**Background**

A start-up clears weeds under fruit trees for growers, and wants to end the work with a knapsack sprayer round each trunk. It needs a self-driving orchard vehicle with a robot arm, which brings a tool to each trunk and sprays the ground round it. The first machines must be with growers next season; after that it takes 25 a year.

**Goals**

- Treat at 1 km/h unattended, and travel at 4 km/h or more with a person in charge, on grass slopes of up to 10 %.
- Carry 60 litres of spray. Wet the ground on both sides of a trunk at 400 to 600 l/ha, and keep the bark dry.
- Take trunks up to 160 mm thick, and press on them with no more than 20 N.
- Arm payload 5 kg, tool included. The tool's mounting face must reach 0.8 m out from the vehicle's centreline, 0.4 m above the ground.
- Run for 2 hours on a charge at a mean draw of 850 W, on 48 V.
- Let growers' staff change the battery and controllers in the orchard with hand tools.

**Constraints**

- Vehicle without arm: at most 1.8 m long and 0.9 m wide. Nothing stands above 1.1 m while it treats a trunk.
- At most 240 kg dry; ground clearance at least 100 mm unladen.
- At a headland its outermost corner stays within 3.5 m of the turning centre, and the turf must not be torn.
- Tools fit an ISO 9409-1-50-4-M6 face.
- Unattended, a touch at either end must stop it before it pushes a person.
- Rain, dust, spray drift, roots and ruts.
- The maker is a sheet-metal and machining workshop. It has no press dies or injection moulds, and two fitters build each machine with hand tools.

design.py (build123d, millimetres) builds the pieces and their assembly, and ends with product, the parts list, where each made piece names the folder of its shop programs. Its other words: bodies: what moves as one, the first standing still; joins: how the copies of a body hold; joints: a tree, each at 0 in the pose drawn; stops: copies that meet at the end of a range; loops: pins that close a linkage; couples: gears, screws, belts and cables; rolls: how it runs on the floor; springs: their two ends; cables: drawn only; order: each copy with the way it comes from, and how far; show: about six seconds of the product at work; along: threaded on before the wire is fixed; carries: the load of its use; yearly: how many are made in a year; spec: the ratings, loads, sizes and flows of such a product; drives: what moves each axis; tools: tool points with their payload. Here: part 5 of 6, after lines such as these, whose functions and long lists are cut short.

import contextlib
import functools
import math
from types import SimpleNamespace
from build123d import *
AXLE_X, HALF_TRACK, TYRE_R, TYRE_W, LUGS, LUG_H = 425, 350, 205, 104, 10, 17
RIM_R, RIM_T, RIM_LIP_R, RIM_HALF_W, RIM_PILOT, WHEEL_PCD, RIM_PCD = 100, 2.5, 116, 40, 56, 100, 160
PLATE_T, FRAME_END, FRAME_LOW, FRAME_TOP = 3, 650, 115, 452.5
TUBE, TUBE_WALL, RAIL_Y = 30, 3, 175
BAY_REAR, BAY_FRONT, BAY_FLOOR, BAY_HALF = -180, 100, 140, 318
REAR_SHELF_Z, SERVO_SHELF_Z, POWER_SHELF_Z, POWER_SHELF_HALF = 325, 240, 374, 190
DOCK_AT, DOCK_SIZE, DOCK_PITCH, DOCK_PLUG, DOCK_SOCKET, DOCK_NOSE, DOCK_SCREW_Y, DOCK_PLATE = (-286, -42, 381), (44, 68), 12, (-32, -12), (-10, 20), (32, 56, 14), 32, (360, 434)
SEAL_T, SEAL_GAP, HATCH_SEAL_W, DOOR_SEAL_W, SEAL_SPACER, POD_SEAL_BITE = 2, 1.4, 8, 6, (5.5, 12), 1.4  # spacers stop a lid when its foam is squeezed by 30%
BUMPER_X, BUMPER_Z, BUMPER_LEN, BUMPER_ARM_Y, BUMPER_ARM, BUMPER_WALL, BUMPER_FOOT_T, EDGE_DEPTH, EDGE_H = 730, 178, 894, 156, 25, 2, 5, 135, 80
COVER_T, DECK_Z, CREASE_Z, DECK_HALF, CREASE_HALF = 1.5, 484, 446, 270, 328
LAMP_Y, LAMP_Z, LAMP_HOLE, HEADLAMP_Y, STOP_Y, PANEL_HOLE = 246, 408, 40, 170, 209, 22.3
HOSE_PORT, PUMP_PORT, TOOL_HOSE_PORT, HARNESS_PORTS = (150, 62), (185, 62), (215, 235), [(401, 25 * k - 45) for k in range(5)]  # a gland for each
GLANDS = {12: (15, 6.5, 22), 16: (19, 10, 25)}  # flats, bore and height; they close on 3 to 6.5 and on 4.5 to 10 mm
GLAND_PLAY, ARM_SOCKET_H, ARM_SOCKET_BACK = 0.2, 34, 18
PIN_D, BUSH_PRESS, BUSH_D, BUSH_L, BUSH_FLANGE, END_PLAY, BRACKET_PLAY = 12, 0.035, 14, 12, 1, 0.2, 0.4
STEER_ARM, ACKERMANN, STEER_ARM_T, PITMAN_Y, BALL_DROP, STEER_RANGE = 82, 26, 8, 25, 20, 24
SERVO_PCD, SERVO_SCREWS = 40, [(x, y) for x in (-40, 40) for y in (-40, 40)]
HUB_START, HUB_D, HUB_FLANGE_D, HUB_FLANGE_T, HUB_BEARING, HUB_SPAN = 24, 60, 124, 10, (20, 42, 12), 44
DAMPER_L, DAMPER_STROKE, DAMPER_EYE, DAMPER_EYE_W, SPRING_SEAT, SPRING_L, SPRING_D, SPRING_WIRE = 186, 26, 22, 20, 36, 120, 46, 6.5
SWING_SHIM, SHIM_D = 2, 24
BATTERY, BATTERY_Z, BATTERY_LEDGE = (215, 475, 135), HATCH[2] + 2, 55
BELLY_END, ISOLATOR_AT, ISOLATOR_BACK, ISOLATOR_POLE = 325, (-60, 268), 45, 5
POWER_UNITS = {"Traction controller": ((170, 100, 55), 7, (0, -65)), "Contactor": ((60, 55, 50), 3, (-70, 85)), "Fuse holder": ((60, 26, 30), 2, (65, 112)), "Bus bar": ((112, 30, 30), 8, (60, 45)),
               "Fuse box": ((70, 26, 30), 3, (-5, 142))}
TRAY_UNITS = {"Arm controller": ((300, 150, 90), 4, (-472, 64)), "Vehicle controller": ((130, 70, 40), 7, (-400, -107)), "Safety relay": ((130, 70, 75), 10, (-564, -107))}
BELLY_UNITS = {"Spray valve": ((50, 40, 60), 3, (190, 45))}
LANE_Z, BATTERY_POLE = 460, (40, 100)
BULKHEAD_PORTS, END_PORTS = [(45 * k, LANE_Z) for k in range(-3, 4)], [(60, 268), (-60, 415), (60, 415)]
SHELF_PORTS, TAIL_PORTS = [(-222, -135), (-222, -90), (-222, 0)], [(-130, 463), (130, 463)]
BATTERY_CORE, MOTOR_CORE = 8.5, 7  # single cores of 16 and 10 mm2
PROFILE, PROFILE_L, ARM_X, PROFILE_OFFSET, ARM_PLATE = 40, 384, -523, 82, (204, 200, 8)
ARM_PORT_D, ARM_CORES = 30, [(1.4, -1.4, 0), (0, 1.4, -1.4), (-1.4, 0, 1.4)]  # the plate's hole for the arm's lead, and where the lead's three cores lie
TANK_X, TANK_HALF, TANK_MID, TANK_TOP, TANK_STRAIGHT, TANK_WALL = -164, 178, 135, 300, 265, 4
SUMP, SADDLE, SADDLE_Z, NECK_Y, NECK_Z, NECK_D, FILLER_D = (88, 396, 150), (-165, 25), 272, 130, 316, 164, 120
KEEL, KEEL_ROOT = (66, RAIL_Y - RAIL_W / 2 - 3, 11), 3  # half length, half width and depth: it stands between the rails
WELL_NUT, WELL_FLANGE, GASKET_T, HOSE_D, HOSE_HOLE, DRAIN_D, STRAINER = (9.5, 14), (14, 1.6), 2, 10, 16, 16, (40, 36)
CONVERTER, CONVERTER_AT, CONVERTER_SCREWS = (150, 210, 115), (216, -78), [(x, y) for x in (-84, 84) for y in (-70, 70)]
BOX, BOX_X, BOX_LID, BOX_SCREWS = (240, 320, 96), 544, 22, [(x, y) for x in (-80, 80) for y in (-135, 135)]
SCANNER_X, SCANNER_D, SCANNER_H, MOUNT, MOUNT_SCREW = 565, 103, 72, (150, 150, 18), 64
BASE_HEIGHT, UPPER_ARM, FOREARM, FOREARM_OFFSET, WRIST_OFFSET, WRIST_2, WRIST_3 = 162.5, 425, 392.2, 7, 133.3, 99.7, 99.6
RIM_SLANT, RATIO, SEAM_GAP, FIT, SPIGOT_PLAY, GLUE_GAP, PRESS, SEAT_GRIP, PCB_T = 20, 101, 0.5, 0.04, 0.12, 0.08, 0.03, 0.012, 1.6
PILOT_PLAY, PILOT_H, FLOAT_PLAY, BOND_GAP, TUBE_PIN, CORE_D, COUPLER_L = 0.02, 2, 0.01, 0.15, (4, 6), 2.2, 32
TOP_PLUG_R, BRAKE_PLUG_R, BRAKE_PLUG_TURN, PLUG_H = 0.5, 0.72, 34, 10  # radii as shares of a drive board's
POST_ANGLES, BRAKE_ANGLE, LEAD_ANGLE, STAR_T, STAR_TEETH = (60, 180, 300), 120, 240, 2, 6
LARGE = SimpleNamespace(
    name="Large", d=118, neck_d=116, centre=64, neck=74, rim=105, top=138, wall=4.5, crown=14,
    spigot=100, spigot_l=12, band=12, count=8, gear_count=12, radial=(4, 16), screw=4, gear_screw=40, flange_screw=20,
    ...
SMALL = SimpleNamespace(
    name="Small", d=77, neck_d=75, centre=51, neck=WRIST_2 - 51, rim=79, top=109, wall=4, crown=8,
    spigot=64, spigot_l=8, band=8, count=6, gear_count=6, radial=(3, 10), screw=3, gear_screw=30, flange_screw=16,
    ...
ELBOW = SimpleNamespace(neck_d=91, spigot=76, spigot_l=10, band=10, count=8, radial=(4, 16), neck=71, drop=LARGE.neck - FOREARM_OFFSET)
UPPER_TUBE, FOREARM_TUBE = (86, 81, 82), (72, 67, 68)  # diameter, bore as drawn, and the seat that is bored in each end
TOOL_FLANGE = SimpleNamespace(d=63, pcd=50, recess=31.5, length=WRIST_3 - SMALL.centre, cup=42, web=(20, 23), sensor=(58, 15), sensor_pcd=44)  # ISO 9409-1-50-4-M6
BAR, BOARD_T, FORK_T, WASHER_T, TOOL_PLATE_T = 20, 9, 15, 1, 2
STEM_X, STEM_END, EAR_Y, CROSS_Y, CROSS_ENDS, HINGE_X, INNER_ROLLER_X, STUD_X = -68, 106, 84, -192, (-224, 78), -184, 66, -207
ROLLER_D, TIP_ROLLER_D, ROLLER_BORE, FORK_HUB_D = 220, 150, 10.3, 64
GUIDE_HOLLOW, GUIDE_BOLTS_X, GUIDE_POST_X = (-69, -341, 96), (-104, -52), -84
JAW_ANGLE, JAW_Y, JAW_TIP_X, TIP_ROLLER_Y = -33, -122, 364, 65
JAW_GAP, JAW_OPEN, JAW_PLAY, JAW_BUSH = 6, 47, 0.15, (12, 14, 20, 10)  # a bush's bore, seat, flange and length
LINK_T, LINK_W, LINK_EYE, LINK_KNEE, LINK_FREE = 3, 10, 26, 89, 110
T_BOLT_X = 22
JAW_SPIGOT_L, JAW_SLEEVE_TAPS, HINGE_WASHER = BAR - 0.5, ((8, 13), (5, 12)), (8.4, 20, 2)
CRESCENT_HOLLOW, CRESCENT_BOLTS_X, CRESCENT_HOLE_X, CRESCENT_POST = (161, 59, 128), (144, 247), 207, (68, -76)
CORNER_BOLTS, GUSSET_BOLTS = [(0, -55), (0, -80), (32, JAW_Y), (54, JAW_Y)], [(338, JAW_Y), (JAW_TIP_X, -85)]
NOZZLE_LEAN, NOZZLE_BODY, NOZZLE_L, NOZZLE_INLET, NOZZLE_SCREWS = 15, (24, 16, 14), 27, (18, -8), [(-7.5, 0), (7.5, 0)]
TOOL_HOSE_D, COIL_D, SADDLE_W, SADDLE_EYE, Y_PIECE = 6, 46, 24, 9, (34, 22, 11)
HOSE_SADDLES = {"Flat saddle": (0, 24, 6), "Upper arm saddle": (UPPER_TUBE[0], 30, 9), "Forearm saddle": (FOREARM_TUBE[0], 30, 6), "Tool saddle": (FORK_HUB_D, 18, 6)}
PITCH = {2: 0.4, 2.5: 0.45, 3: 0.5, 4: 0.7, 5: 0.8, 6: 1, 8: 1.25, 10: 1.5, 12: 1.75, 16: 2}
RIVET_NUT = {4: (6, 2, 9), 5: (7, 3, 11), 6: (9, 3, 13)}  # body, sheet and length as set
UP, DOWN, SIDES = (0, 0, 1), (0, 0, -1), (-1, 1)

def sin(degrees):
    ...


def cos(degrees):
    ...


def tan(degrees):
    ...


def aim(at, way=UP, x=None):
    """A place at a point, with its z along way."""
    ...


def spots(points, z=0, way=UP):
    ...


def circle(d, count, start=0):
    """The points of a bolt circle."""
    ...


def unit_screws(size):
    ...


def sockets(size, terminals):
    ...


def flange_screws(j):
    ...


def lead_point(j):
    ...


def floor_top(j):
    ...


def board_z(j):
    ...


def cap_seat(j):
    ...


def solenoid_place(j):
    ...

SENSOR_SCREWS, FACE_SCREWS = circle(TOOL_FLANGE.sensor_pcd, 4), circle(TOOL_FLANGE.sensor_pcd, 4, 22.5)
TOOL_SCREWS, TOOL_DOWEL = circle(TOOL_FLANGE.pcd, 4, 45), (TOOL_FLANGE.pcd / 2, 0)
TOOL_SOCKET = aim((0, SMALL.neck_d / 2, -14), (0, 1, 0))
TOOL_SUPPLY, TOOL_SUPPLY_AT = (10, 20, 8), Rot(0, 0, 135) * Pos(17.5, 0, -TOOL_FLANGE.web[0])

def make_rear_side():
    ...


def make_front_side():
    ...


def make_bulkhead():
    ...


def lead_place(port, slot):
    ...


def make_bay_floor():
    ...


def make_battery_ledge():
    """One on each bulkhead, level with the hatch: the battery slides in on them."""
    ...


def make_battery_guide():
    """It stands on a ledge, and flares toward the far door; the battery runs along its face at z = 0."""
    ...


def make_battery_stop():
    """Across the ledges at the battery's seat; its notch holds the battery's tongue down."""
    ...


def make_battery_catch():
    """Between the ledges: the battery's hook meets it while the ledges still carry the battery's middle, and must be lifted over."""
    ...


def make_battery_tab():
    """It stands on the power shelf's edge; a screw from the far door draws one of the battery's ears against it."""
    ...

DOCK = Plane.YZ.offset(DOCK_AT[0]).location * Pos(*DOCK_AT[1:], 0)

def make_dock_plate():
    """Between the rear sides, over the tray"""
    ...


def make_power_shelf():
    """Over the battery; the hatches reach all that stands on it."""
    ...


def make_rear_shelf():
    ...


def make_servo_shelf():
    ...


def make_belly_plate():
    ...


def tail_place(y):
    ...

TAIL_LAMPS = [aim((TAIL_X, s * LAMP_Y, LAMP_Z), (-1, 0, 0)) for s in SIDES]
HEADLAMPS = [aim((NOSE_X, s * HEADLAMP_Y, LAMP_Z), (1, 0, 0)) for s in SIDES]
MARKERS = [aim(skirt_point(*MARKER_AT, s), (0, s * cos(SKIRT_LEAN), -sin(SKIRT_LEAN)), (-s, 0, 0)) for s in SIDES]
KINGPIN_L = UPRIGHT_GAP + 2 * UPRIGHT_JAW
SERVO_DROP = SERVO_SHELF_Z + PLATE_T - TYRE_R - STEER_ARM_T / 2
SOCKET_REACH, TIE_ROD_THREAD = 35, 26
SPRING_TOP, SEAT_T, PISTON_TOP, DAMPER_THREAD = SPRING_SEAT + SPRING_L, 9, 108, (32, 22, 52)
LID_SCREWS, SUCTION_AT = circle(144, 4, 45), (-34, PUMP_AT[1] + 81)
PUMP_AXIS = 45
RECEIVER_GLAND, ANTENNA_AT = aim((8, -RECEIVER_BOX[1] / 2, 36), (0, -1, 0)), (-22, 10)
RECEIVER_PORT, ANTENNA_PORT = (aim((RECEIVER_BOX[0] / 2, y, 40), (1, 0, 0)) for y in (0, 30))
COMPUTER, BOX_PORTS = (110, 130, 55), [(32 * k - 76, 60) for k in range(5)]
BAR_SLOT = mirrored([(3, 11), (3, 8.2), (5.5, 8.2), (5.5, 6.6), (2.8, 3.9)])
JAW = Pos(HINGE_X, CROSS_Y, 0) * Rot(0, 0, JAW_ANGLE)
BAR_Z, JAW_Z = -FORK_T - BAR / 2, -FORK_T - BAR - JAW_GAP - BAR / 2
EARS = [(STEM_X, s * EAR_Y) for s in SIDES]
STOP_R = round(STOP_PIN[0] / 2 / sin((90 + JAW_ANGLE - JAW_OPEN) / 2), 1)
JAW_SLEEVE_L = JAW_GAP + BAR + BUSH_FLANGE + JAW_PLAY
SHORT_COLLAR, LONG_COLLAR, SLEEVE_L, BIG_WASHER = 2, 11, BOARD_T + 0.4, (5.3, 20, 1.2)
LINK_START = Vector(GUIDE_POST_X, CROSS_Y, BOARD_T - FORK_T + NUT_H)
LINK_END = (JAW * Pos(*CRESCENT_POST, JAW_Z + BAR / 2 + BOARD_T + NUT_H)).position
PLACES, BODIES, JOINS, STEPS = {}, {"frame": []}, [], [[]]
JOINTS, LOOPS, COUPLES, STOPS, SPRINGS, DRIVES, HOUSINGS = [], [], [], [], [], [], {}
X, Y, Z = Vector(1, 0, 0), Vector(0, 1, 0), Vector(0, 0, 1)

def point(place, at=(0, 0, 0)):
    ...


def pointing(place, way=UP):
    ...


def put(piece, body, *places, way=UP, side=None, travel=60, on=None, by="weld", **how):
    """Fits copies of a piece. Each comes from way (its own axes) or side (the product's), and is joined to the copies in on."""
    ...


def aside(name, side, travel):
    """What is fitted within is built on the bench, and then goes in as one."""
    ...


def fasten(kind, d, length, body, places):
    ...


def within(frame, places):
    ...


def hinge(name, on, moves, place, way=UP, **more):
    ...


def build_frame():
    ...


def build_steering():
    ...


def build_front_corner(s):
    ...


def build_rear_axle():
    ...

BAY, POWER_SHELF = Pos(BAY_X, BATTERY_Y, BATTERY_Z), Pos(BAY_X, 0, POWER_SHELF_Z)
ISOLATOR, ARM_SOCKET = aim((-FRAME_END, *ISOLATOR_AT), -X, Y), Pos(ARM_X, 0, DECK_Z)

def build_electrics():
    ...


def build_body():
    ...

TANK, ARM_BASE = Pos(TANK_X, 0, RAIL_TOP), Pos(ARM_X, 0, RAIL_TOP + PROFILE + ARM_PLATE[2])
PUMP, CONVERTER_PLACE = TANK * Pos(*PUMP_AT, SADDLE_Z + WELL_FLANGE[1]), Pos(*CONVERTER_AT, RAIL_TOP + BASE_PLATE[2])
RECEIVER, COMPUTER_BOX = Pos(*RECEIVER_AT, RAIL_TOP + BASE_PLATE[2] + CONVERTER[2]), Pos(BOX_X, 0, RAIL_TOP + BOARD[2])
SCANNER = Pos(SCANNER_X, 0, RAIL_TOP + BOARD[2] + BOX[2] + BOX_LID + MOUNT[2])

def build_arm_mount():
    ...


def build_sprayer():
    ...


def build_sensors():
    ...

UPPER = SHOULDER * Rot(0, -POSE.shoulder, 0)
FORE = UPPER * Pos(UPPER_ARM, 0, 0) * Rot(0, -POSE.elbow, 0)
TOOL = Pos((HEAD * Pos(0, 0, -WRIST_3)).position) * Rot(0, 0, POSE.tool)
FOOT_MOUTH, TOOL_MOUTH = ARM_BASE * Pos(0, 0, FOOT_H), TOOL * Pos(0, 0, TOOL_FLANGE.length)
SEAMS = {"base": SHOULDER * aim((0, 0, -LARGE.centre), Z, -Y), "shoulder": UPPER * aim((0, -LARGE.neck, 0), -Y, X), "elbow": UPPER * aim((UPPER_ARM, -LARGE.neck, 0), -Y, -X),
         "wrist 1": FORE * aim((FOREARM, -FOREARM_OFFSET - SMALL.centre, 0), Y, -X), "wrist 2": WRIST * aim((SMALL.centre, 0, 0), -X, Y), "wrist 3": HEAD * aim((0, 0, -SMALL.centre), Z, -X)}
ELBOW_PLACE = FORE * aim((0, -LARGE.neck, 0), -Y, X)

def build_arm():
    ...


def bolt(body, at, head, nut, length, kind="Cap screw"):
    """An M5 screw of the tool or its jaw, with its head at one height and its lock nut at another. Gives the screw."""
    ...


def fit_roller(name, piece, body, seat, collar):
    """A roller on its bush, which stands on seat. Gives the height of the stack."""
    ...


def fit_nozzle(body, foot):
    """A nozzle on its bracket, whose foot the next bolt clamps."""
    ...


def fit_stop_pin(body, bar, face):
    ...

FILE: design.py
def build_jaw():
    """Gives the two copies that end its swing."""
    jaw, top, under = TOOL * JAW, JAW_Z + BAR / 2, JAW_Z - BAR / 2
    put("Jaw bar", "jaw", jaw * Pos(0, JAW_Y, JAW_Z))
    stud = jaw * aim((T_BOLT_X, JAW_Y - BAR / 2, JAW_Z), -Y, X)
    put("T-bolt", "jaw", stud * Pos(0, 0, BAR_SLOT[1][1] - BAR / 2), way=(-1, 0, 0), travel=20)
    put("Washer M5", "jaw", stud, travel=18)
    put("Lock nut M5", "jaw", stud * Pos(0, 0, WASHER_T), travel=18)
    bar = put("Hinge bar", "jaw", jaw * Pos(0, 0, JAW_Z) * Rot(0, 0, 90))
    fasten("Cap screw", 5, 30, "jaw", [jaw * aim((-BAR / 2, JAW_Y, JAW_Z), -X)])
    put("Jaw bush", "jaw", jaw * Pos(0, 0, top), jaw * aim((0, 0, under), DOWN), travel=12, on=bar, by="press")
    stop = fit_stop_pin("jaw", bar, jaw * Pos(0, -STOP_R, top))
    put("Tip bar", "jaw", jaw * Pos(JAW_TIP_X, 0, JAW_Z) * Rot(0, 0, 90))
    for piece, holes in (("Corner plate", CORNER_BOLTS), ("Gusset plate", GUSSET_BOLTS)):
        put(piece, "jaw", jaw * Pos(0, 0, top))
        for at in holes:
            bolt("jaw", at, top + TOOL_PLATE_T, under, 30)
    crescent = put("Crescent", "jaw", jaw * Pos(0, 0, top))
    fit_nozzle("jaw", jaw * aim((CRESCENT_BOLTS_X[1], JAW_Y, under), UP, Y))
    for x, bracket in zip(CRESCENT_BOLTS_X, (0, TOOL_PLATE_T)):
        bolt("jaw", (x, JAW_Y), top + BOARD_T, under - bracket, 40)
    bolt("jaw", CRESCENT_POST, top, top + BOARD_T, 30)
    return crescent, stop


def build_tool():
    """A trunk pushes the jaw open on its rollers, and the rubber link shuts it behind. The plates then hold the trunk between the two nozzles, clear of both fans,
    while the arm swings the tool about it and the fans sweep the ground on either side."""
    top, under, jaw = BAR_Z + BAR / 2, BAR_Z - BAR / 2, TOOL * JAW
    with aside("tool", -Z, 30):
        put("Stem", "tool", TOOL * Pos(STEM_X, 0, BAR_Z) * Rot(0, 0, 90))
        bar = put("Cross bar", "tool", TOOL * Pos(0, CROSS_Y, BAR_Z), way=(0, -1, 0))
        seat = TOOL * aim((STEM_X, CROSS_Y - BAR / 2, BAR_Z), -Y)
        put("Washer M5", "tool", seat, travel=10)
        fasten("Cap screw", 5, 35, "tool", [seat * Pos(0, 0, WASHER_T)])
        pin = fit_stop_pin("tool", bar, TOOL * aim((HINGE_X - STOP_R, CROSS_Y, under), DOWN))
        fork = put("Fork", "tool", TOOL * Pos(0, 0, top))
        put("Tool pilot", "tool", TOOL, travel=20, on=fork, by="glue")
        put("Dowel 6x20", "tool", TOOL * Pos(*TOOL_DOWEL, top), travel=22, on=fork, by="glue")
        put("Fork spacer", "tool", TOOL * Pos(0, 0, under), way=DOWN)
        put("Fork", "tool", TOOL * Pos(0, 0, under - FORK_T), way=DOWN)
        fit_nozzle("tool", TOOL * aim((*EARS[0], under - FORK_T), UP, -Y))
        for ear, bracket in zip(EARS, (TOOL_PLATE_T, 0)):
            bolt("tool", ear, 0, under - FORK_T - bracket, 60)
        put("Guide plate", "tool", TOOL * Pos(0, 0, top))
        for x in GUIDE_BOLTS_X:
            bolt("tool", (x, CROSS_Y), top + BOARD_T, under, 40)
        bolt("tool", (GUIDE_POST_X, CROSS_Y), under, top + BOARD_T, 50)
        bolt("tool", (STUD_X, CROSS_Y), under, top, 60, "Full-thread screw")
        stack = fit_roller("inner roller", "Roller", "tool", TOOL * aim((INNER_ROLLER_X, CROSS_Y, under), DOWN), SHORT_COLLAR)
        bolt("tool", (INNER_ROLLER_X, CROSS_Y), top, under - stack, 40)
        put("Jaw sleeve", "tool", jaw * aim((0, 0, under), DOWN), travel=30)
        put("Large washer M8", "tool", jaw * Pos(0, 0, top), travel=10)
        fasten("Cap screw", 8, 12, "tool", [jaw * Pos(0, 0, top + HINGE_WASHER[2])])
        with aside("jaw", -Z, 60):
            crescent, stop = build_jaw()
        stack = fit_roller("tip roller", "Tip roller", "jaw", jaw * Pos(JAW_TIP_X, TIP_ROLLER_Y, JAW_Z + BAR / 2), LONG_COLLAR)
        bolt("jaw", (JAW_TIP_X, TIP_ROLLER_Y), JAW_Z + BAR / 2 + stack, JAW_Z - BAR / 2, 50)
        stack = fit_roller("outer roller", "Roller", "tool", jaw * aim((0, 0, under - JAW_SLEEVE_L), DOWN), LONG_COLLAR)
        fasten("Cap screw", 5, 30, "tool", [jaw * aim((0, 0, under - JAW_SLEEVE_L - stack), DOWN)])
        run, ends = LINK_END - LINK_START, (("tool", LINK_START), ("jaw", LINK_END))
        link = put("Link", "tool", TOOL * aim(LINK_START, UP, (run.X, run.Y, 0)), travel=25)
        for body, end in ends:
            put("Large washer M5", body, TOOL * Pos(end + Z * LINK_T), travel=20)
            put("Lock nut M5", body, TOOL * Pos(end + Z * (LINK_T + BIG_WASHER[2])), travel=20)
    put("Washer M6", "tool", *within(TOOL, spots(TOOL_SCREWS, under - FORK_T, DOWN)), travel=10)
    fasten("Cap screw", 6, 60, "tool", within(TOOL, spots(TOOL_SCREWS, under - FORK_T - 1.6, DOWN)))
    hinge("jaw", "tool", "jaw", jaw * Pos(0, 0, JAW_Z), DOWN, range=[0, JAW_OPEN])
    STOPS.extend([{"joint": "jaw", "at": 0, "between": [crescent, *BODIES["inner roller"]]}, {"joint": "jaw", "at": JAW_OPEN, "between": [stop, pin]}])
    SPRINGS.append({"copy": link, **{word: [body, point(TOOL, end + Z * LINK_T / 2)] for word, (body, end) in zip(("from", "to"), ends)}})


def on_tube(frame, at, d, angle):
    """A saddle's place on a tube along x, so many degrees round from y toward z."""
    return frame * aim(at, (0, cos(angle), sin(angle)), X) * Pos(0, 0, d / 2)


DECK_SADDLES = [aim((x, 215, DECK_Z), UP, -X) for x in (70, -385)]
UPPER_SADDLE = on_tube(UPPER, (250, -LARGE.neck - LARGE.centre, 0), UPPER_TUBE[0], 20)
FOREARM_SADDLE = on_tube(FORE, (122, -FOREARM_OFFSET, 0), FOREARM_TUBE[0], -57)
TOOL_SADDLE = TOOL * Rot(0, 0, 60) * aim((FORK_HUB_D / 2, 0, BAR_Z), X, DOWN)
JAW_SADDLE, HOSE_FORK = TOOL * JAW * aim((135, -94, JAW_Z + BAR / 2), DOWN, X), TOOL * Pos(-8, -18, -72) * Rot(0, 0, -115)


def fit_saddles():
    put("Flat saddle", "frame", *DECK_SADDLES, travel=15, on="Deck-1", by="glue")
    for piece, body, place, seat in (("Upper arm saddle", "upper arm", UPPER_SADDLE, "Upper tube-1"), ("Forearm saddle", "forearm", FOREARM_SADDLE, "Forearm tube-1"),
                                     ("Tool saddle", "tool", TOOL_SADDLE, "Fork spacer-1"), ("Flat saddle", "jaw", JAW_SADDLE, "Crescent-1")):
        put(piece, body, place, travel=25, on=seat, by="glue")
    put("Y-piece", "tool", HOSE_FORK, way=DOWN, travel=30)


build_frame()
build_steering()
WHEELS = [build_front_corner(s) for s in SIDES] + build_rear_axle()
build_electrics()
build_body()
build_arm_mount()
build_sprayer()
build_sensors()
build_arm()
build_tool()
fit_saddles()


# ---------------------------------------------------------------- cables and hoses
# The ties that hold the looms to the frame are not drawn
CABLES = []
RED_WIRE, BLACK_WIRE, GREY_WIRE, HOSE = "#c4161c rubber", "black rubber", "grey rubber", "#20222a rubber"


def lay(d, finish, through):
    """A cable through (body, point, direction) stations."""
    CABLES.append({"d": d, "finish": finish, "through": [[body, [round(v, 1) for v in p], [round(v, 3) for v in way.normalized()]] for body, p, way in through]})


def round_corners(d, *corners):
    """The stations round corners, each a point of the frame or (body, point), with bends of 5 diameters where there is room."""
    bodies, at = zip(*((c[0], Vector(c[1])) if isinstance(c, tuple) and isinstance(c[0], str) else ("frame", Vector(c)) for c in corners))
    legs = [b - a for a, b in zip(at, at[1:])]
    through = [(bodies[0], at[0], legs[0])]
    for k, (before, after) in enumerate(zip(legs, legs[1:]), 1):
        room = min(before.length * (0.9 if k == 1 else 0.48), after.length * (0.9 if k == len(legs) - 1 else 0.48))
        back = min(max(5 * d * tan(before.get_angle(after) / 2), 2 * d), room)
        through += [(bodies[k], at[k] - before.normalized() * back, before), (bodies[k], at[k] + after.normalized() * back, after)]
    return [*through, (bodies[-1], at[-1], legs[-1])]


def cable(d, finish, *corners):
    lay(d, finish, round_corners(d, *corners))


def loop(d, finish, *points):
    """A spare length that hangs in a free curve through points."""
    at = [Vector(p) for p in points]
    ways = [b - a for a, b in zip([at[0], *at], [*at[1:], at[-1]])]
    lay(d, finish, [("frame", p, way) for p, way in zip(at, ways)])


def on(body, place, *points):
    return [(body, point(place, p)) for p in points]


def plug(unit, k, out=20, rise=True):
    """Out of a unit's socket, and up to the height at which the cables cross the frame."""
    size, count, _ = (POWER_UNITS | TRAY_UNITS | BELLY_UNITS)[unit]
    face, corner = (tuple(point(PLACES[unit][0], (sockets(size, count)[k], -size[1] / 2 - 6 - reach, size[2] / 2))) for reach in (0, out))
    return [face, corner, *([(*corner[:2], LANE_Z)] if rise else [])]


def lane(port, slot, *xs):
    """One of three places in a bulkhead's port, at each x."""
    return [(x, *lead_place(port, slot)) for x in xs]


def tail_port(side, slot):
    """Along the top of the tray's room, and out over its hatch."""
    (y, z), (dy, dz) = TAIL_PORTS[side > 0], circle(10, 3, 90)[slot]
    return [(x, y + dy, z + dz) for x in (-330, -FRAME_END - 20)]


def docked(d, finish, unit, k, pin, *onward):
    """Two leads: on the tray, from a unit's socket to its pin (column, row) of the dock's plug; and in the frame, from the dock's socket onward."""
    at = lambda reach: tuple(point(DOCK, (DOCK_PITCH * (pin[0] - 1), DOCK_PITCH * (pin[1] - 2), reach)))
    start, end = plug(unit, k)[0], at(DOCK_PLUG[0])
    ramp = [(start[0] + 50, *end[1:])] if end[0] - start[0] > 70 else []
    cable(d, finish, start, (start[0], end[1], start[2] if ramp else end[2]), *ramp, end)
    cable(d, finish, at(DOCK_SOCKET[1]), at(DOCK_TURN - DOCK_AT[0]), *onward)


def end_port(end, port, slot):
    (y, z), (dy, dz) = END_PORTS[port], circle(10, 3, 90)[slot]
    return [(end * x, y + dy, z + dz) for x in (FRAME_END - 30, FRAME_END + 22)]


def through_shelf(port, slot, z0, z1):
    dx, dy = circle(10, 3, 90)[slot]
    return [(SHELF_PORTS[port][0] + dx, SHELF_PORTS[port][1] + dy, z) for z in (z0, z1)]


def through_deck(port, top=545):
    """Up from the lane, through a gland."""
    return [(*port, z) for z in (LANE_Z - 12, top)]


OUT_REAR, OUT_FRONT = (BAY_REAR + 22, BAY_REAR - 28), (BAY_FRONT - 22, BAY_FRONT + 28)
DOCK_TURN = -240
IN_REAR = (DOCK_TURN, BAY_REAR + 30)


def wire_power():
    over, axle = POWER_SHELF_Z - BATTERY_Z + 17, Pos(-AXLE_X, 0, TYRE_R)
    pole = lambda s, out: on("frame", BAY, *((s * BATTERY_POLE[0], BATTERY[1] / 2 + y, z) for y, z in ((8, BATTERY_POLE[1]), (out, BATTERY_POLE[1]), (out, over))))
    terminal = lambda s: [(x, ISOLATOR_AT[0] + ISOLATOR_POLE * s, z) for x, z in ((-290, 309), (-520, 309), (-570, ISOLATOR_AT[1]), (ISOLATOR_BACK - FRAME_END, ISOLATOR_AT[1]))]
    bus, traction = functools.partial(plug, "Bus bar"), functools.partial(plug, "Traction controller", out=28)
    cable(BATTERY_CORE, RED_WIRE, *pole(1, 40), *on("frame", POWER_SHELF, (45, 172, 17), (120, 160, 17), (120, 73, 17)), *plug("Fuse holder", 1, rise=False)[::-1])
    for s, slot, start in ((1, 2, plug("Fuse holder", 0)), (-1, 1, plug("Contactor", 0))):
        cable(BATTERY_CORE, RED_WIRE, *start, *lane(3, slot, OUT_REAR[0], SHELF_PORTS[2][0]), *through_shelf(2, slot, 345, 290), *terminal(s))
    cable(BATTERY_CORE, RED_WIRE, *plug("Contactor", 2, 48, False), *bus(0, rise=False)[::-1])
    cable(BATTERY_CORE, BLACK_WIRE, *pole(-1, 40), *on("frame", POWER_SHELF, (-40, 172, 62), (131, 130, 62), (131, 4, 17)), *bus(7, rise=False)[::-1])
    for k, finish in ((5, RED_WIRE), (6, BLACK_WIRE)):
        cable(MOTOR_CORE, finish, *bus(k - 2), *traction(k)[::-1])
    docked(7, BLACK_WIRE, "Arm controller", 3, (0, 2), *lane(3, 0, *IN_REAR), *bus(1)[::-1])
    cable(6, BLACK_WIRE, *bus(2), *lane(3, 0, *OUT_FRONT), *lane(3, 0, 300), *servo_plug(1))
    for k in range(3):
        cable(MOTOR_CORE, BLACK_WIRE, *traction(k), *lane(0, k, OUT_REAR[0], SHELF_PORTS[0][0]), *through_shelf(0, k, 345, 280), (-215 - 9 * k, -30, 262),
              *on("rear axle", axle, (200, 68 + 11 * k, 62), (166, 68 + 11 * k, 62)))
    cable(6, GREY_WIRE, *traction(3), *lane(1, 1, OUT_REAR[0], SHELF_PORTS[1][0]), *through_shelf(1, 1, 345, 290), (-205, 20, 285), *on("rear axle", axle, (205, 101, 62), (166, 101, 62)))
    cable(4, GREY_WIRE, *on("rear axle", axle, (134, 70, 74), (134, 70, 90), (70, -20, 86), (52, -64, 76), (52, -64, 40)))
    cable(5, RED_WIRE, *plug("Contactor", 0), *plug("Fuse box", 0)[::-1])
    for k, (finish, start) in enumerate(((RED_WIRE, plug("Fuse box", 2)), (BLACK_WIRE, bus(6)))):
        cable(4, finish, *start, *lane(6, k, *OUT_REAR), *tail_port(1, k), *barrel_plug(1, 17 + 6 * k))
    for k, (finish, start) in enumerate(((RED_WIRE, plug("Fuse box", 1)), (BLACK_WIRE, bus(5)))):
        cable(5, finish, *start, *lane(5, 1 + k, *OUT_FRONT), *through_deck(HARNESS_PORTS[2 - k]), *converter_plug(4 - k))


def barrel_plug(side, depth):
    """Into the side of the stop button or the charging socket."""
    return [point(tail_place(side * STOP_Y), (-side * out, 0, -depth)) for out in (26, 10)]


def servo_plug(side):
    return [point(Pos(AXLE_X, 5 * side, SERVO_SHELF_Z + PLATE_T), (132, 0, z)) for z in (135, 88)]


def converter_plug(k):
    return [point(CONVERTER_PLACE, (CONVERTER[0] / 2 + x, 18 * k - 31, 50)) for x in (40, 8)]


def computer_plug(k, out=50):
    """In through a gland of the box, and round to one of the computer's sockets."""
    (y, z), x, front, level = BOX_PORTS[k], sockets(COMPUTER, 5)[4 - k], -COMPUTER[1] / 2 - 6, 12 + COMPUTER[2] / 2
    corners = [(-BOX[0] / 2 - out, y, z), (-88, y, z), (-84, front - 58 + 7 * k, level + 8 * k), (x, front - 58 + 7 * k, level), (x, front, level)]
    return [point(COMPUTER_BOX, p) for p in corners]

def wire_controls():
    """No lead leaves the tray: each ends in the dock's plug. The frame's leads lie ahead of the dock or over the hatch, clear of the tray's way out."""
    control, traction = "Vehicle controller", functools.partial(plug, "Traction controller", out=28)
    for slot, (finish, unit, k, pin, port, end) in enumerate(((BLACK_WIRE, control, 0, (2, 0), 0, converter_plug(2)), (GREY_WIRE, control, 3, (2, 1), 3, computer_plug(3, 60)),
                                                              (GREY_WIRE, "Arm controller", 2, (0, 3), 4, computer_plug(4, 60)))):
        docked(6, finish, unit, k, pin, *lane(2, slot, DOCK_TURN, OUT_FRONT[1]), *through_deck(HARNESS_PORTS[port], 530), *end)
    docked(4, GREY_WIRE, control, 1, (1, 0), *lane(1, 0, *IN_REAR), *traction(4)[::-1])
    cable(4, GREY_WIRE, *traction(4), *lane(3, 1, *OUT_FRONT), *lane(3, 1, 300), *servo_plug(-1))
    docked(4, BLACK_WIRE, control, 2, (1, 1), *lane(4, 2, DOCK_TURN, 300), *end_port(1, 1, 0), *lamp_plug(HEADLAMPS[0]))
    behind_lamp = lambda s: [(-657, s * 184, 456), (-657, s * 190, LAMP_Z), *lamp_plug(TAIL_LAMPS[s > 0])]
    docked(3, BLACK_WIRE, control, 4, (1, 2), (DOCK_TURN, -60, 450), *tail_port(-1, 1), *behind_lamp(-1))
    cable(3, BLACK_WIRE, *behind_lamp(-1)[::-1], *behind_lamp(1))
    cable(3, BLACK_WIRE, *lamp_plug(HEADLAMPS[0])[::-1], *lamp_plug(HEADLAMPS[1]))
    for s, head, marker in zip(SIDES, HEADLAMPS, MARKERS):
        cable(3, BLACK_WIRE, *lamp_plug(head)[::-1], (660, s * 240, 445), point(marker, (0, 0, -25)), point(marker))


def wire_stop_circuit():
    """Pump and valve hang on the safety relay, whose instant contacts lie in series with the vehicle controller's two spray outputs."""
    relay, axle = "Safety relay", Pos(-AXLE_X, 0, TYRE_R)
    for k, out in enumerate((18, 30)):  # the relay's supply, and the spray outputs
        cable(5, GREY_WIRE, *plug("Vehicle controller", 6 - k, out, False), *plug(relay, k, out, False)[::-1])
    docked(5, BLACK_WIRE, relay, 2, (2, 3), *lane(5, 0, DOCK_TURN, OUT_FRONT[1]), *through_deck(PUMP_PORT, 560), *on("frame", TANK, (215, 60, 150), (176, -20, 240)),
           *on("frame", PUMP, (175, 0, 20), (165, 0, PUMP_AXIS), (140, 0, PUMP_AXIS)))
    docked(4, BLACK_WIRE, relay, 3, (1, 4), *lane(4, 0, DOCK_TURN, OUT_FRONT[1] + 20), (190, -20, 300), *plug("Spray valve", 1, 35, False)[::-1])
    docked(4, BLACK_WIRE, relay, 4, (1, 3), *lane(4, 1, *IN_REAR), *plug("Contactor", 1)[::-1])
    docked(4, GREY_WIRE, relay, 5, (2, 2), *through_shelf(1, 2, 372, 290), (-205, 0, 275), *on("rear axle", axle, (205, 101, 55), (166, 101, 55)))
    cable(5, GREY_WIRE, *plug(relay, 6, 24, False), *plug("Arm controller", 1, 25, False)[::-1])
    docked(5, BLACK_WIRE, relay, 7, (2, 4), (DOCK_TURN, -30, 450), *tail_port(-1, 0), *barrel_plug(-1, 24))
    edge = lambda e: [(e * (FRAME_END + 35), 135, 225), (e * (BUMPER_X + TUBE + 8), 135, BUMPER_Z + EDGE_H / 2 + 18), (e * (BUMPER_X + TUBE + 8), 135, BUMPER_Z + EDGE_H / 2)]
    docked(3, RED_WIRE, relay, 8, (0, 0), *through_shelf(1, 0, 352, 312), (-540, -30, 312), *end_port(-1, 0, 0), *edge(-1))
    docked(3, RED_WIRE, relay, 9, (0, 1), *lane(1, 2, DOCK_TURN, 300), (540, 70, 400), *end_port(1, 0, 0), *edge(1))


def lamp_plug(place):
    return [point(place, (0, 0, z)) for z in (-42, -20)]


def wire_deck():
    outlet = [point(SCANNER, (-SCANNER_D / 2 - x, 0, 11)) for x in (10, 40)]
    for k, (d, start) in enumerate(((6, [*outlet, (415, -30, 650), (390, -100, 632), (400, -160, 608), (418, -205, 575), (385, -225, 532), (362, -185, 522), (356, -110, 555)]),
                                    (4.5, [point(RECEIVER * RECEIVER_GLAND, (0, 0, z)) for z in (0, 32)] + [(255, -185, 628), (315, -170, 600), (345, -85, 585)]))):
        inside = computer_plug(k, 42)
        loop(d, BLACK_WIRE, *start, inside[0])
        cable(d, BLACK_WIRE, *inside)
    cable(4.5, BLACK_WIRE, *on("frame", RECEIVER, (8, -60, 36), (8, -36, 36), (8, -36, 14), (8, -20, 14)))
    cable(5, RED_WIRE, *converter_plug(1)[::-1], *computer_plug(2))
    inward = lambda port: [point(RECEIVER, port.position + Vector(x, 0, z)) for x, z in ((44, 0), (-34, 0), (-34, -15))]
    loop(4.5, RED_WIRE, *converter_plug(0)[::-1], (372, -105, 580), (398, -100, 620), (378, -85, 660), (345, -76, 660), inward(RECEIVER_PORT)[0])
    cable(4.5, RED_WIRE, *inward(RECEIVER_PORT))
    cable(3, BLACK_WIRE, *on("frame", RECEIVER, (ANTENNA_AT[0] + 29, ANTENNA_AT[1], 84), (100, 26, 84)), *inward(ANTENNA_PORT))


def pipe_sprayer():
    """No hose enters the battery's bay or the controllers' room."""
    inlet, outlet = ([point(PUMP, (-30, s * y, PUMP_AXIS)) for y in (52, 81)] for s in (1, -1))
    cable(HOSE_D, HOSE, *inlet, point(TANK, (*SUCTION_AT, TANK_WALL - KEEL[2] + STRAINER[1])))
    cable(HOSE_D, HOSE, *outlet, *on("frame", TANK, (20, -150, SADDLE_Z + 12), (135, -130, SADDLE_Z + 8), (215, 20, 190)), (*HOSE_PORT, 600), (*HOSE_PORT, 400), (150, -30, 260),
          *plug("Spray valve", 0, 49, False)[::-1])


def station(body, place, at, way):
    return body, Vector(point(place, at)), Vector(pointing(place, way))


def through_saddle(body, place):
    return [station(body, place, (s * 16, 0, SADDLE_EYE), (1, 0, 0)) for s in SIDES]


def coil(body, place, length, count):
    """Turns of a recoil hose about the z of place, from its x side round."""
    rise = length / count / math.pi
    return [station(body, place, (COIL_D / 2 * cos(a), COIL_D / 2 * sin(a), length * a / 360 / count), (-COIL_D * sin(a), COIL_D * cos(a), rise)) for a in range(0, round(360 * count) + 1, 60)]


def pipe_tool():
    """One polyurethane recoil hose 4 x 6 runs from the valve over the deck and along the arm. Its first coil gives 1.3 m for base, shoulder and elbow, and draws the hose
    back through the upper arm's eye; its second gives 1.1 m for the wrist. While it is plugged in, the controller unwinds each joint before that has made a full turn"""
    d, here, (length, width, _) = TOOL_HOSE_D, Pos(0, 0, 0), Y_PIECE
    to_deck = round_corners(d, *plug("Spray valve", 2, 35, False), (TOOL_HOSE_PORT[0], -16, 446), (*TOOL_HOSE_PORT, 446), (*TOOL_HOSE_PORT, 548), (160, 222, 542))
    lay(d, HOSE, [*to_deck, *through_saddle("frame", DECK_SADDLES[0]), station("frame", here, (TANK_X, 215, DECK_Z + 4), (-1, 0, 0)), *through_saddle("frame", DECK_SADDLES[1]),
                  *coil("frame", aim((-454, 196, 560), (-32, -92, 190), Y), 200, 12),
                  station("shoulder", here, (-520, 85, 772), (-0.1, -1, 0.5)), station("shoulder", here, (-530, 0, 792), (-0.3, -1, 0)), *through_saddle("upper arm", UPPER_SADDLE),
                  station("upper arm", UPPER, (345, -40, -10), (0.4, 1, -0.4)), station("forearm", FORE, (40, 15, -72), (1, 0.3, 0.3)), *through_saddle("forearm", FOREARM_SADDLE),
                  *coil("forearm", FOREARM_SADDLE * aim((72, 0, SADDLE_EYE + COIL_D / 2), X, Y), 125, 10.5),
                  station("wrist 1", here, (-520, -535, 448), (-0.7, -0.5, -1)), station("tool", TOOL, (40, 66, 34), (-0.8, -1, -1)), *through_saddle("tool", TOOL_SADDLE),
                  station("tool", HOSE_FORK, (-length / 2, 0, 0), (1, 0, 0))])
    outlet = lambda s: station("tool", HOSE_FORK, (length / 2, s * width / 4, 0), (1, 0, 0))
    inlet = lambda body, place: station(body, place, (0, *NOZZLE_INLET), (0, -1, 0))
    lay(d, HOSE, [outlet(1), station("tool", TOOL, (-16, -100, -70), (0, -1, 0)), inlet("tool", PLACES["Nozzle"][0])])
    # The bow beside the stem is the slack that the jaw takes up as it opens.
    lay(d, HOSE, [outlet(-1), station("tool", TOOL, (-58, -56, -70), (-1, 0, 0.1)), station("tool", TOOL, (-105, -56, -66), (-1, 0, 0.1)),
                  station("tool", TOOL, (-148, -100, -60), (0, -1, 0.1)), station("tool", TOOL, (-135, CROSS_Y, -54), (0, -1, 0)),
                  station("jaw", TOOL * JAW, (62, -45, -54), (0.4, -1, 0)), *through_saddle("jaw", JAW_SADDLE), inlet("jaw", PLACES["Nozzle"][1])])


def board_plug(j, share, angle):
    return share * j.board_d / 2 * cos(angle), share * j.board_d / 2 * sin(angle)


def arm_lead(*corners):
    """48 V and 0 V in 1.5 mm2 with thin ETFE walls, and a twisted pair for the bus; the three lie loose, so that they can twist."""
    for finish, shift in zip((RED_WIRE, BLACK_WIRE, GREY_WIRE), ARM_CORES):
        cable(CORE_D, finish, *((body, Vector(at) + Vector(shift)) for body, at in corners))


def wire_arm():
    """A lead is plugged under each board, with its motor's and its brake's, before the board goes onto its posts. Its far end passes through the next joint's tube,
    and there its crimped contacts click into their keyed plug on top of that board; in the two arm tubes it meets its neighbour in a coupler."""
    by_tube, by_neck = {}, {}
    for name, (j, body, out) in HOUSINGS.items():
        seam, under, over = SEAMS[name], board_z(j) - PLUG_H, board_z(j) + PCB_T + PLUG_H
        top, bow, gap = board_plug(j, TOP_PLUG_R, 180), over + j.top - cap_seat(j) + (j is LARGE) * 3, (j.cup_d + j.d) / 4 - j.wall / 2
        by_tube[name] = [*on(body, seam, (*top, over), (*top, bow), (0, 0, bow)), *on(out, seam, (0, 0, j.flange))]
        by_neck[name] = on(body, seam, (*board_plug(j, *j.bus_plug), under), (gap, 0, floor_top(j) + 2), (gap, 0, j.centre))
        lead, motor = lead_point(j), board_plug(j, *j.motor_plug)
        for phase in circle(1.16 * j.lead, 3):
            cable(j.lead, GREY_WIRE, *on(body, seam * Pos(*phase), (*lead, j.seat + j.stator_l + 2), (*lead, floor_top(j)), (*motor, under - 3), (*motor, under)))
        cable(1.5, RED_WIRE, *on(body, seam * solenoid_place(j), (4, 5.5, 6), (4, 10, 6)), *on(body, seam, (*board_plug(j, BRAKE_PLUG_R, BRAKE_ANGLE + BRAKE_PLUG_TURN), under)))
    bend = on("forearm", ELBOW_PLACE, (0, 0, -ELBOW.drop))
    docked(7, BLACK_WIRE, "Arm controller", 0, (0, 4), (DOCK_TURN, -10, 442), (ARM_X, 0, 442), point(ARM_SOCKET, (0, 0, -ARM_SOCKET_BACK)))
    arm_lead(*on("frame", ARM_SOCKET, (0, 0, ARM_SOCKET_H)), *by_tube["base"][::-1])
    for a, b in ((by_neck["base"], by_tube["shoulder"]), (by_tube["wrist 1"], by_neck["wrist 2"]), (by_tube["wrist 2"], by_neck["wrist 3"])):
        arm_lead(*a, *b[::-1])
    links = {"upper arm": (by_neck["elbow"], by_neck["shoulder"]), "forearm": (by_neck["wrist 1"], by_tube["elbow"] + bend)}
    for (body, halves), coupler in zip(links.items(), PLACES["Arm coupler"]):
        for s, half in zip(SIDES, halves):
            arm_lead(*half, *on(body, coupler, (0, 0, s * COUPLER_L / 2)))
    arm_lead(*by_tube["wrist 3"], *on("tool", TOOL_MOUTH, (0, 0, -TOOL_FLANGE.web[1])))
    supply, (width, length, high) = TOOL_MOUTH * TOOL_SUPPLY_AT, TOOL_SUPPLY
    cable(1.5, RED_WIRE, *on("tool", supply, (-12.5, 0, TOOL_FLANGE.web[0] - TOOL_FLANGE.web[1]), (-12.5, 0, high / 2), (-width / 2, 0, high / 2)))
    cable(1.5, BLACK_WIRE, *on("tool", supply, (0, -length / 2, high - 2)), *on("tool", TOOL_MOUTH * TOOL_SOCKET, (0, 0, -13), (0, 0, -6)))


wire_power()
wire_controls()
wire_stop_circuit()
wire_deck()
pipe_sprayer()
pipe_tool()
wire_arm()

# ---------------------------------------------------------------- parts list
STEEL, SHEET, ALUMINIUM, CASTING, PROFILE_ALLOY = "mild steel S235", "steel DC01", "aluminium 6061-T6", "aluminium A356", "aluminium 6063-T6"
BLACK, WHITE, GREY, RED, BLUE = "#141518 paint", "#eeeeec paint", "#77787a paint", "#b01c1c paint", "#9cc6dc plastic"
MADE = [
    (STEEL, BLACK, "Bay floor, Bulkhead, Battery ledge, Power shelf, Rear shelf, Belly plate, Rear side, Front side, Servo shelf, Rear end, Front end, Swing boss, Damper boss, Pivot bracket, Damper lug, Swing cheek, "
                   "Battery guide, Battery stop, Battery catch, Battery tab, Bumper rib, Dock plate, "
                   "Cross strut, Damper doubler, Frame tube, Cover tab, Near pod wall, Far pod wall, Bumper beam, Bumper arm, Bumper foot"),
    (SHEET, WHITE, "Deck, Tail panel, Nose panel, Near door, Far door, Sill"),
    (SHEET, BLACK, "Grille, Base plate"),
    ("structural steel S355", BLACK, "Knuckle, Steering arm, Pitman arm, Hub"),
    ("stainless steel 420", "stainless steel", "Pivot pin, Damper pin, Jaw sleeve"),
    ("stainless steel 303", "stainless steel", "Tie rod, Hub spacer, Hub washer"),
    ("spring steel", RED, "Front spring, Rear spring"),
    (ALUMINIUM, RED, "Upright, Spring seat"),
    (ALUMINIUM, BLACK, "Wishbone, Trailing arm"),
    (PROFILE_ALLOY, "aluminium", "Rail, Cross profile, Stem, Cross bar, Hinge bar, Jaw bar, Tip bar"),
    (ALUMINIUM, "aluminium", "Arm plate, Foot, Upper tube, Upper tube end, Forearm tube, Forearm top, Forearm end, Sensor housing, Tool face, Tool pilot, Short roller bush, Long roller bush"),
    (ALUMINIUM, "aluminium", ", ".join(f"{j.name} {word}" for j in (LARGE, SMALL) for word in ("motor cup", "bearing plate", "output flange", "output tube"))),
    (CASTING, GREY, "Large housing, Small housing, Long neck housing, Elbow"),
    ("alloy steel 42CrMo4", "steel", "Large rotor shaft, Small rotor shaft"),
    ("stainless steel 304", "stainless steel", "Large brake star, Small brake star, Strap anchor, Corner plate, Gusset plate, Nozzle bracket"),
    ("aluminium 5052-H32", "aluminium", "Controller tray, Tray panel"),
    ("phosphor bronze", "bronze", "Large friction washer, Small friction washer"),
    ("FR4", "green", "Large drive board, Small drive board"),
    ("PA12", BLUE, "Large cap, Small cap"),
    ("PA12", "black plastic", "Rail cap, Scanner mount, " + ", ".join(HOSE_SADDLES)),
    ("rubber EPDM", "black rubber", "Large band, Small band, Elbow band, Rear cable seal, Front cable seal"),
    ("foam", "black rubber", "Large cap seal, Small cap seal, Hatch seal"),
    ("foam", "#dededa rubber", "Pod seal"),
    ("HDPE", "#e4e5df plastic", "Tank"),
    ("plywood", "#d8bd94 varnish", "Deck board"),
    ("MDF", "#cfae84 varnish", "Fork, Fork spacer, Guide plate, Crescent, Roller, Tip roller")]
# Screws without a lock nut have a locking patch. Shoulder screws carry their load on the shoulder, in reamed holes, and take 8 N m only.
STANDARDS = {"Cap screw": "ISO4762", "Button screw": "ISO7380", "Countersunk screw": "ISO10642", "Hex bolt": "ISO4017", "Lock nut": "ISO10511", "Thin nut": "ISO4035", "Washer": "ISO7089",
             "Set screw": "ISO4026", "Tapping screw": "TAPPING", "Dowel": "ISO2338"}


def thread(d, start, end, male=False, pitch=None):
    return {"male": male, "d": d, "pitch": pitch or PITCH[d], "from": list(start), "to": list(end)}


def tapped(d, points, z0, z1):
    return [thread(d, (x, y, z0), (x, y, z1)) for x, y in points]


def bought(what, grams, finish, material="steel", threads=()):
    return {"bought": what, "grams": grams, "finish": finish, "material": material, **({"threads": list(threads)} if threads else {})}


def joint_parts(j, gear, motor, grams):
    gear_g, stator_g, rotor_g = grams
    gear = f"hollow strain wave reducer, hat type, size {gear}, {RATIO}:1, with crossed-roller output bearing {j.gear_d} mm"
    motor = f"frameless brushless motor {j.stator_d} mm, 48 V, {motor}"
    post = lambda length: bought(f"hexagon spacer M{j.post} x {length}, male-female", length / 8, "brass", "brass", [thread(j.post, (0, 0, 0), (0, 0, -2 * j.post), True), *tapped(j.post, [(0, 0)], length, length - 3 * j.post)])
    spring = lambda bore, d, t, fitted, free: bought(f"disc spring {d} x {bore} x {t}, free height {free}, fitted {fitted}", round(0.006 * (d * d - bore * bore) * t, 1), "blackened steel", "spring steel") | {"flexible": True}
    parts = {"clutch spring": spring(*j.clutch), "bearing spring": spring(*j.preload),
             "circlip": bought(f"circlip DIN 471 {j.shaft_end} x {j.clip[2]}", round(j.shaft_end / 15, 1), "blackened steel", "spring steel") | {"flexible": True},
             "output bearing": bought(gear, 0.37 * gear_g, "steel"), "flexspline": bought(gear, 0.09 * gear_g, "steel"), "wave generator": bought(gear, 0.12 * gear_g, "steel"),
             "circular spline": bought(gear, 0.42 * gear_g, "steel", threads=tapped(j.screw, flange_screws(j), j.flange, j.flange + j.flange_screw - j.screw)),
             "stator": bought(motor, stator_g, "copper"), "rotor": bought(motor, rotor_g, "steel"),
             "bearing inner": {"bought": f"BEARING {j.bearing_name}"}, "bearing outer": {"bought": f"BEARING {j.bearing_name}"},
             "lip seal": bought(f"rotary lip seal {j.spigot} x {j.gear_d}, NBR", j.d / 20, "black rubber", "rubber NBR"),
             **{word: bought(f"rotary lip seal {shaft} x {seat} x {width}, NBR", seat / 12, "black rubber", "rubber NBR") for word, (shaft, seat, width) in (("nose seal", j.nose_seal), ("motor seal", j.motor_seal))},
             "motor encoder ring": bought(f"magnetic encoder ring {j.track[1]} mm on its hub", j.d / 4, "blackened steel"),
             "output encoder ring": bought(f"absolute magnetic encoder ring {j.track[0]} mm", j.d / 20, "blackened steel"),
             "long post": post(j.posts[0]), "short post": post(j.posts[1])}
    return {f"{j.name} {word}": part for word, part in parts.items()}


PANEL_THREAD = [thread(22, (0, 0, 0), (0, 0, -14), True, 1)]
DAMPER, BALL_JOINT = f"oil damper for a coil-over, {DAMPER_L} mm between eyes, {DAMPER_STROKE} mm stroke, with bump stop", "angle ball joint DIN 71802 CS16 M10"
TRANSAXLE = "transaxle with differential and spring-applied differential lock, 30:1 gearbox, brushless motor 48 V 1200 W at 1950 rpm, two-channel encoder and spring-applied brake, IP65"
SERVO = "steering servo actuator 48 V 200 W, worm gearbox, brake, end stops, absolute encoder and CAN driver"
PUMP_NAME, SCANNER_NAME = "diaphragm pump 24 V 60 W, 8 l/min, 400 kPa, with pressure switch and bypass", "16-beam laser scanner 24 V 8 W"
SOLENOID = "brake solenoid actuator 48 V 3 W with spring-applied pin, 3 mm stroke"
DOCK_NAME = "blind-mate docking connector, 6 contacts of 20 A and 54 of 5 A, IP65"
RECEIVER_NAME, BOX_NAME = "junction box 120 x 120 x 76 with clear lid, IP65", "junction box 240 x 320 x 118 with lid, IP55"
BOUGHT = {
    **joint_parts(LARGE, 25, "1.5 N m, 2.1 N m peak, 3100 rpm, 490 W", (1310, 480, 150)), **joint_parts(SMALL, 14, "0.38 N m, 3100 rpm, 125 W", (410, 170, 42)),
    "Brake solenoid": bought(SOLENOID, 10, "zinc steel"), "Brake pin": bought(SOLENOID, 1, "steel"),
    "Arm coupler": bought("keyed in-line plug and socket, four poles, 16 A", 6, "black plastic", "PA6"),
    "Read head": bought("magnetic encoder read head 3.3 V, SPI", 0.2, "black plastic", "plastic"),
    "Force sensor": bought("six-axis force and torque sensor, 58 x 15, 48 V bus", 105, "aluminium", "aluminium", tapped(4, FACE_SCREWS, 0, 9) + tapped(4, SENSOR_SCREWS, TOOL_FLANGE.sensor[1], TOOL_FLANGE.sensor[1] - 9)),
    "Tool socket": bought("panel socket M8, eight pins, 30 V 1.5 A, IP67", 5, "steel", "brass", [thread(8, (0, 0, 0), (0, 0, -6), True, 1), thread(8, (0, 0, 2), (0, 0, 6), True, 1)]),
    "Socket cap": bought("sealing cap M8 x 1, IP67", 1, "black plastic", "PA6", [thread(8, (0, 0, 2), (0, 0, 6.5), pitch=1)]),
    "Tool supply": bought("potted DC-DC regulator, 36 to 72 V in, 24 V 0.5 A out, current-limited and short-circuit proof, with enable input", 4, "black plastic", "plastic"),
    "Tyre": bought("lugged tyre 4.00-8 with tube", 3300, "#1c1c1e rubber", "rubber NR"),
    "Rim half": bought("half of a split steel rim 2.50-8, four holes on 100", 1050, BLACK),
    "Transaxle": bought(TRANSAXLE, 19000, BLACK, "aluminium"), "Half shaft": bought(TRANSAXLE, 2200, "blackened steel", threads=tapped(10, circle(WHEEL_PCD, 4), 0, -HUB_FLANGE_T)),
    "Servo case": bought(SERVO, 3200, BLACK, "aluminium"), "Servo output": bought(SERVO, 500, "steel", threads=tapped(6, circle(SERVO_PCD, 4, 45), -SERVO_DROP, 16 - SERVO_DROP)),
    "Damper body": bought(DAMPER, 300, BLACK, threads=[thread(DAMPER_THREAD[0], (0, 0, DAMPER_THREAD[1]), (0, 0, DAMPER_THREAD[2]), True, 1.5)]), "Damper rod": bought(DAMPER, 140, "chrome"),
    "Ball socket": bought(BALL_JOINT, 45, "zinc steel", threads=[thread(10, (SOCKET_REACH, 0, -2.5), (SOCKET_REACH - 17, 0, -2.5))]),
    "Ball stud": bought(BALL_JOINT, 40, "zinc steel", threads=[thread(10, (0, 0, BALL_DROP), (0, 0, BALL_DROP + 21), True)]),
    "Hub bearing inner": {"bought": "BEARING 6004"}, "Hub bearing outer": {"bought": "BEARING 6004"},
    "Bush": bought("flanged plain bush 12 x 14 x 12, PTFE-lined bronze", 5, "bronze", "bronze"),
    "Shim pack": bought(f"pack of shim washers {PIN_D} x {SHIM_D}, in steps of 0.1 mm", 5, "stainless steel", "stainless steel 304"),
    **{f"Shoulder screw 12x{n}": bought(f"shoulder screw ISO 7379, 12 x {n}, M10", 28 + 0.9 * n, "blackened steel", threads=[thread(10, (0, 0, -n), (0, 0, -n - 16), True)]) for n in (30, 45, 50, KINGPIN_L, 120)},
    "Slot nut": bought("slot nut M6 for slot 8", 11, "zinc steel", threads=tapped(6, [(0, 0)], 2, -5.5)),
    "Corner bracket": bought("die-cast corner bracket 36 x 36 for slot 8", 32, "aluminium", "aluminium"),
    "Large washer M8": bought("penny washer M8 x 20", 4, "zinc steel"),
    "Large washer M6": bought("penny washer M6 x 25", 5.5, "zinc steel"),
    "Large washer M5": bought("penny washer M5 x 20", 2.7, "zinc steel"),
    "Link": bought(f"rubber tension strap with two eyes, {LINK_W} x {LINK_T}, {LINK_FREE} mm between the eyes when free, 0.5 N/mm", 8, "#eeeeec rubber", "silicone"),
    "Jaw bush": bought("flanged polymer plain bush 12 x 14 x 10", 0.9, "#3a3a3c plastic", "acetal (POM)"),
    "T-bolt": bought("T-bolt M5 x 16 for slot 6", 3, "zinc steel", threads=[thread(5, (0, 0, 0), (0, 0, 16), True)]),
    "Full-thread screw M5x60": bought("socket cap screw M5 x 60, threaded up to the head", 9, "stainless steel", threads=[thread(5, (0, 0, 0), (0, 0, -60), True)]),
    "Hub cap": bought("dust cap for a 42 mm hub bore", 10, "black plastic", "LDPE"),
    "Frame grommet": bought("grommet for a 25 mm hole in 3 mm", 2, "black rubber", "rubber EPDM"),
    "Arm grommet": bought("sealing grommet for three cores, 30 mm hole in 8 mm", 10, "black rubber", "rubber EPDM"),
    "Hose grommet": bought("sealing grommet for a 10 mm hose, 16 mm hole in 4 mm", 2, "black rubber", "rubber EPDM"),
    **{f"Rivet nut M{d}": bought(f"rivet nut M{d}, small countersunk head", 0.5 * d - 0.5, "zinc steel", threads=tapped(d, [(0, 0)], d + 1 - length, -length)) | {"set": True}
       for d, (_, _, length) in RIVET_NUT.items()},
    "Well nut": bought("well nut M5, EPDM sleeve with brass nut", 3, "black rubber", "rubber EPDM", tapped(5, [(0, 0)], WELL_FLANGE[1], -WELL_NUT[1])),
    "Tube plug": bought("ribbed plug for tube 30 x 30 x 2", 6, "black plastic", "LDPE"),
    "Safety edge": bought("foam safety contact edge 80 x 135 on its back plate, 900 long, 75 mm overtravel", 3000, "#22262e rubber", "foam"),
    "Tail lamp": bought("LED tail lamp 24 V 2 W, 52 mm", 35, "#5a2a1c plastic", "PC"), "Headlamp": bought("LED work lamp 24 V 3 W, 52 mm", 35, "clear", "PC"),
    "Marker lamp": bought("LED side marker lamp 24 V 1 W, self-adhesive", 20, "black plastic", "PC"),
    "Stop button": bought("emergency stop switch, two contacts, potted lead, IP67, 22 mm", 45, "#c0202a plastic", "PA6", PANEL_THREAD),
    "Charging socket": bought("charging socket 58 V 10 A with cap and potted leads, IP67, 22 mm", 40, "black plastic", "PA6", PANEL_THREAD),
    "Isolator": bought("battery isolator switch 48 V 100 A, IP67, 22 mm", 120, "#55585c plastic", "PA6", PANEL_THREAD),
    "Arm socket": bought("keyed panel socket with plug, four poles, 16 A, IP67, 22 mm", 45, "black plastic", "PA6", PANEL_THREAD),
    "Nozzle": bought("anti-drip nozzle body with 6 mm push-in port, 100 mesh filter and even 40 degree flat-fan tip, 0.2 l/min at 300 kPa", 12, "black plastic", "PP", tapped(4, NOZZLE_SCREWS, 0, -10)),
    "Y-piece": bought("push-in Y connector for 6 mm hose", 6, "black plastic", "PP"),
    "Isolator boot": bought("terminal boot for a 20 mm body and two leads of 16 mm2", 10, "black rubber", "rubber EPDM"),
    "Door seal": bought(f"self-adhesive closed-cell EPDM foam tape {DOOR_SEAL_W} x {SEAL_T}", 2, "black rubber", "foam"),
    "Seal spacer": bought(f"spacer washer {SEAL_SPACER[0]} x {SEAL_SPACER[1]} x {SEAL_GAP}", 1, "stainless steel", "stainless steel 304"),
    "Dock plug": bought(f"plug of a {DOCK_NAME}", 160, "#8a8d90 plastic", "PA6"), "Dock socket": bought(f"floating socket of a {DOCK_NAME}", 160, "#8a8d90 plastic", "PA6"),
    "Panel nut": bought("panel nut M22 x 1", 3, "black plastic", "PA6", [thread(22, (0, 0, 0), (0, 0, 4), pitch=1)]),
    "Battery": bought("LiFePO4 battery 48 V 50 Ah with protection, thermistor and BMS", 26000, "stainless steel"),
    "Traction controller": bought("brushless motor controller 48 V 60 A with brake and lock outputs, CAN, IP65", 1100, "aluminium", "aluminium"),
    "Contactor": bought("contactor 48 V 100 A with precharge, coil 24 V, sealed, IP67", 430, "black plastic", "PA6"),
    "Fuse holder": bought("fuse holder with fuse 58 V 80 A and sealed lid, IP65", 60, "black plastic", "PA6"),
    "Fuse box": bought("fuse box with two fuses 58 V, 20 A and 15 A, and sealed lid, IP65", 70, "black plastic", "PA6"),
    "Bus bar": bought("fused distribution block 48 V 100 A, two poles, with sealed lid, IP65", 120, "black plastic", "PA6"),
    "Arm controller": bought("robot arm controller 48 V 600 W with Ethernet, safe stop and safe torque off, fanless, IP65", 4300, "#8a8d90 paint", "aluminium"),
    "Vehicle controller": bought("vehicle controller 24 V 5 W, CAN, eight protected outputs, IP67", 400, "aluminium", "aluminium"),
    "Safety relay": bought("two-channel safety relay 24 V 5 W with instant and delayed 6 A contacts, speed monitor, radio stop and enabling switch, IP65", 500, "yellow plastic", "PA6"),
    "Spray valve": bought("solenoid valve 24 V 8 W with flow meter, IP65", 250, "black plastic", "PP"),
    "Converter": bought("DC-DC converter 48 V to 24 V 600 W with three fused outputs, finned, IP67", 3200, "aluminium", "aluminium"),
    "Receiver box": bought(RECEIVER_NAME, 170, "#d9d8cc plastic", "ABS"), "Receiver lid": bought(RECEIVER_NAME, 60, "clear", "PC"),
    **{f"Cable gland M{d}": {"bought": f"GLAND M{d}", "finish": "#d5d8e2 plastic"} for d in GLANDS},
    **{f"Gland nut M{d}": bought(f"nut M{d} x 1.5 for a cable gland", 2, "#d5d8e2 plastic", "PA6", [thread(d, (0, 0, 0), (0, 0, 5), pitch=1.5)]) for d in GLANDS},
    "Receiver": bought("RTK satellite receiver 24 V 2 W", 90, "black plastic", "ABS"), "Antenna": bought("satellite patch antenna, self-adhesive", 110, "black plastic", "ABS"),
    "Computer box": bought(BOX_NAME, 650, "#ececf4 plastic", "ABS", tapped(5, unit_screws(COMPUTER), 12, 2)), "Computer lid": bought(BOX_NAME, 280, "#ececf4 plastic", "ABS"),
    "Computer": bought("fanless computer 24 V 25 W", 1100, "black paint", "aluminium"),
    "Scanner": bought(SCANNER_NAME, 760, "aluminium", "aluminium", tapped(6, [(0, 0)], 0, 11)), "Scanner window": bought(SCANNER_NAME, 70, "#08080a plastic", "PC"),
    "Pump motor": bought(PUMP_NAME, 1500, BLACK), "Pump head": bought(PUMP_NAME, 500, "#9a9ca3 plastic", "PP"), "Pump switch": bought(PUMP_NAME, 60, "#d3262a plastic", "PP"),
    "Lid ring": bought("ring for a 120 mm tank opening", 70, "#e4e5df plastic", "PP", [thread(110, (0, 0, 10), (0, 0, -10), pitch=4)]),
    "Tank lid": bought("vented screw lid with seal, for a 120 mm tank opening", 190, "#1d1e22 plastic", "PP", [thread(110, (0, 0, 10), (0, 0, -4), True, 4)]),
    "Lid gasket": bought("gasket 2 mm for a 120 mm tank ring", 20, "black rubber", "rubber EPDM"),
    "Drain plug": bought("expanding drain plug for a 16 mm hole", 12, "#f0f0ea plastic", "rubber EPDM"),
    "Strainer": bought("suction strainer 50 mesh, weighted, with 6 mm barb", 60, "stainless steel", "stainless steel 304"),
    **{f"{word} strap": bought("webbing strap 25 mm with cam buckle", 90, "#151515 fabric", "fabric") for word in ("Near", "Far")}}

PIECES = {name: {"folder": name.lower().replace(" ", "_"), "material": material, "finish": finish} for material, finish, names in MADE for name in names.split(", ")} | BOUGHT
PIECES |= {name: {"bought": f"{standard} {name.split()[-1]}", "finish": "stainless steel"} for name in PLACES for kind, standard in STANDARDS.items() if name.startswith(f"{kind} ")}
# The output flanges' screws are of class 12.9, as the reducers ask, and take 4 N m (M4) and 1.7 N m (M3).
PIECES |= {f"Cap screw {size}": {"bought": f"ISO4762 {size} 12.9", "finish": "blackened steel"} for size in (f"M{j.screw}x{j.flange_screw}" for j in (LARGE, SMALL))}


def copies(piece, shape):
    return [place * shape for place in PLACES[piece]]


if __name__ == "__main__":
    assembly = Compound(children=[
        *copies("Bay floor", make_bay_floor()),  # Bay floor
        *copies("Bulkhead", make_bulkhead()),  # Bulkhead
        *copies("Battery ledge", make_battery_ledge()),  # Battery ledge
        *copies("Battery guide", make_battery_guide()),  # Battery guide
        *copies("Battery stop", make_battery_stop()),  # Battery stop
        *copies("Battery catch", make_battery_catch()),  # Battery catch
        *copies("Battery tab", make_battery_tab()),  # Battery tab
        *copies("Power shelf", make_power_shelf()),  # Power shelf
        *copies("Rear shelf", make_rear_shelf()),  # Rear shelf
        *copies("Belly plate", make_belly_plate()),  # Belly plate
        *copies("Rear side", make_rear_side()),  # Rear side
        *copies("Front side", make_front_side()),  # Front side
        *copies("Servo shelf", make_servo_shelf()),  # Servo shelf
        *copies("Dock plate", make_dock_plate()),  # Dock plate
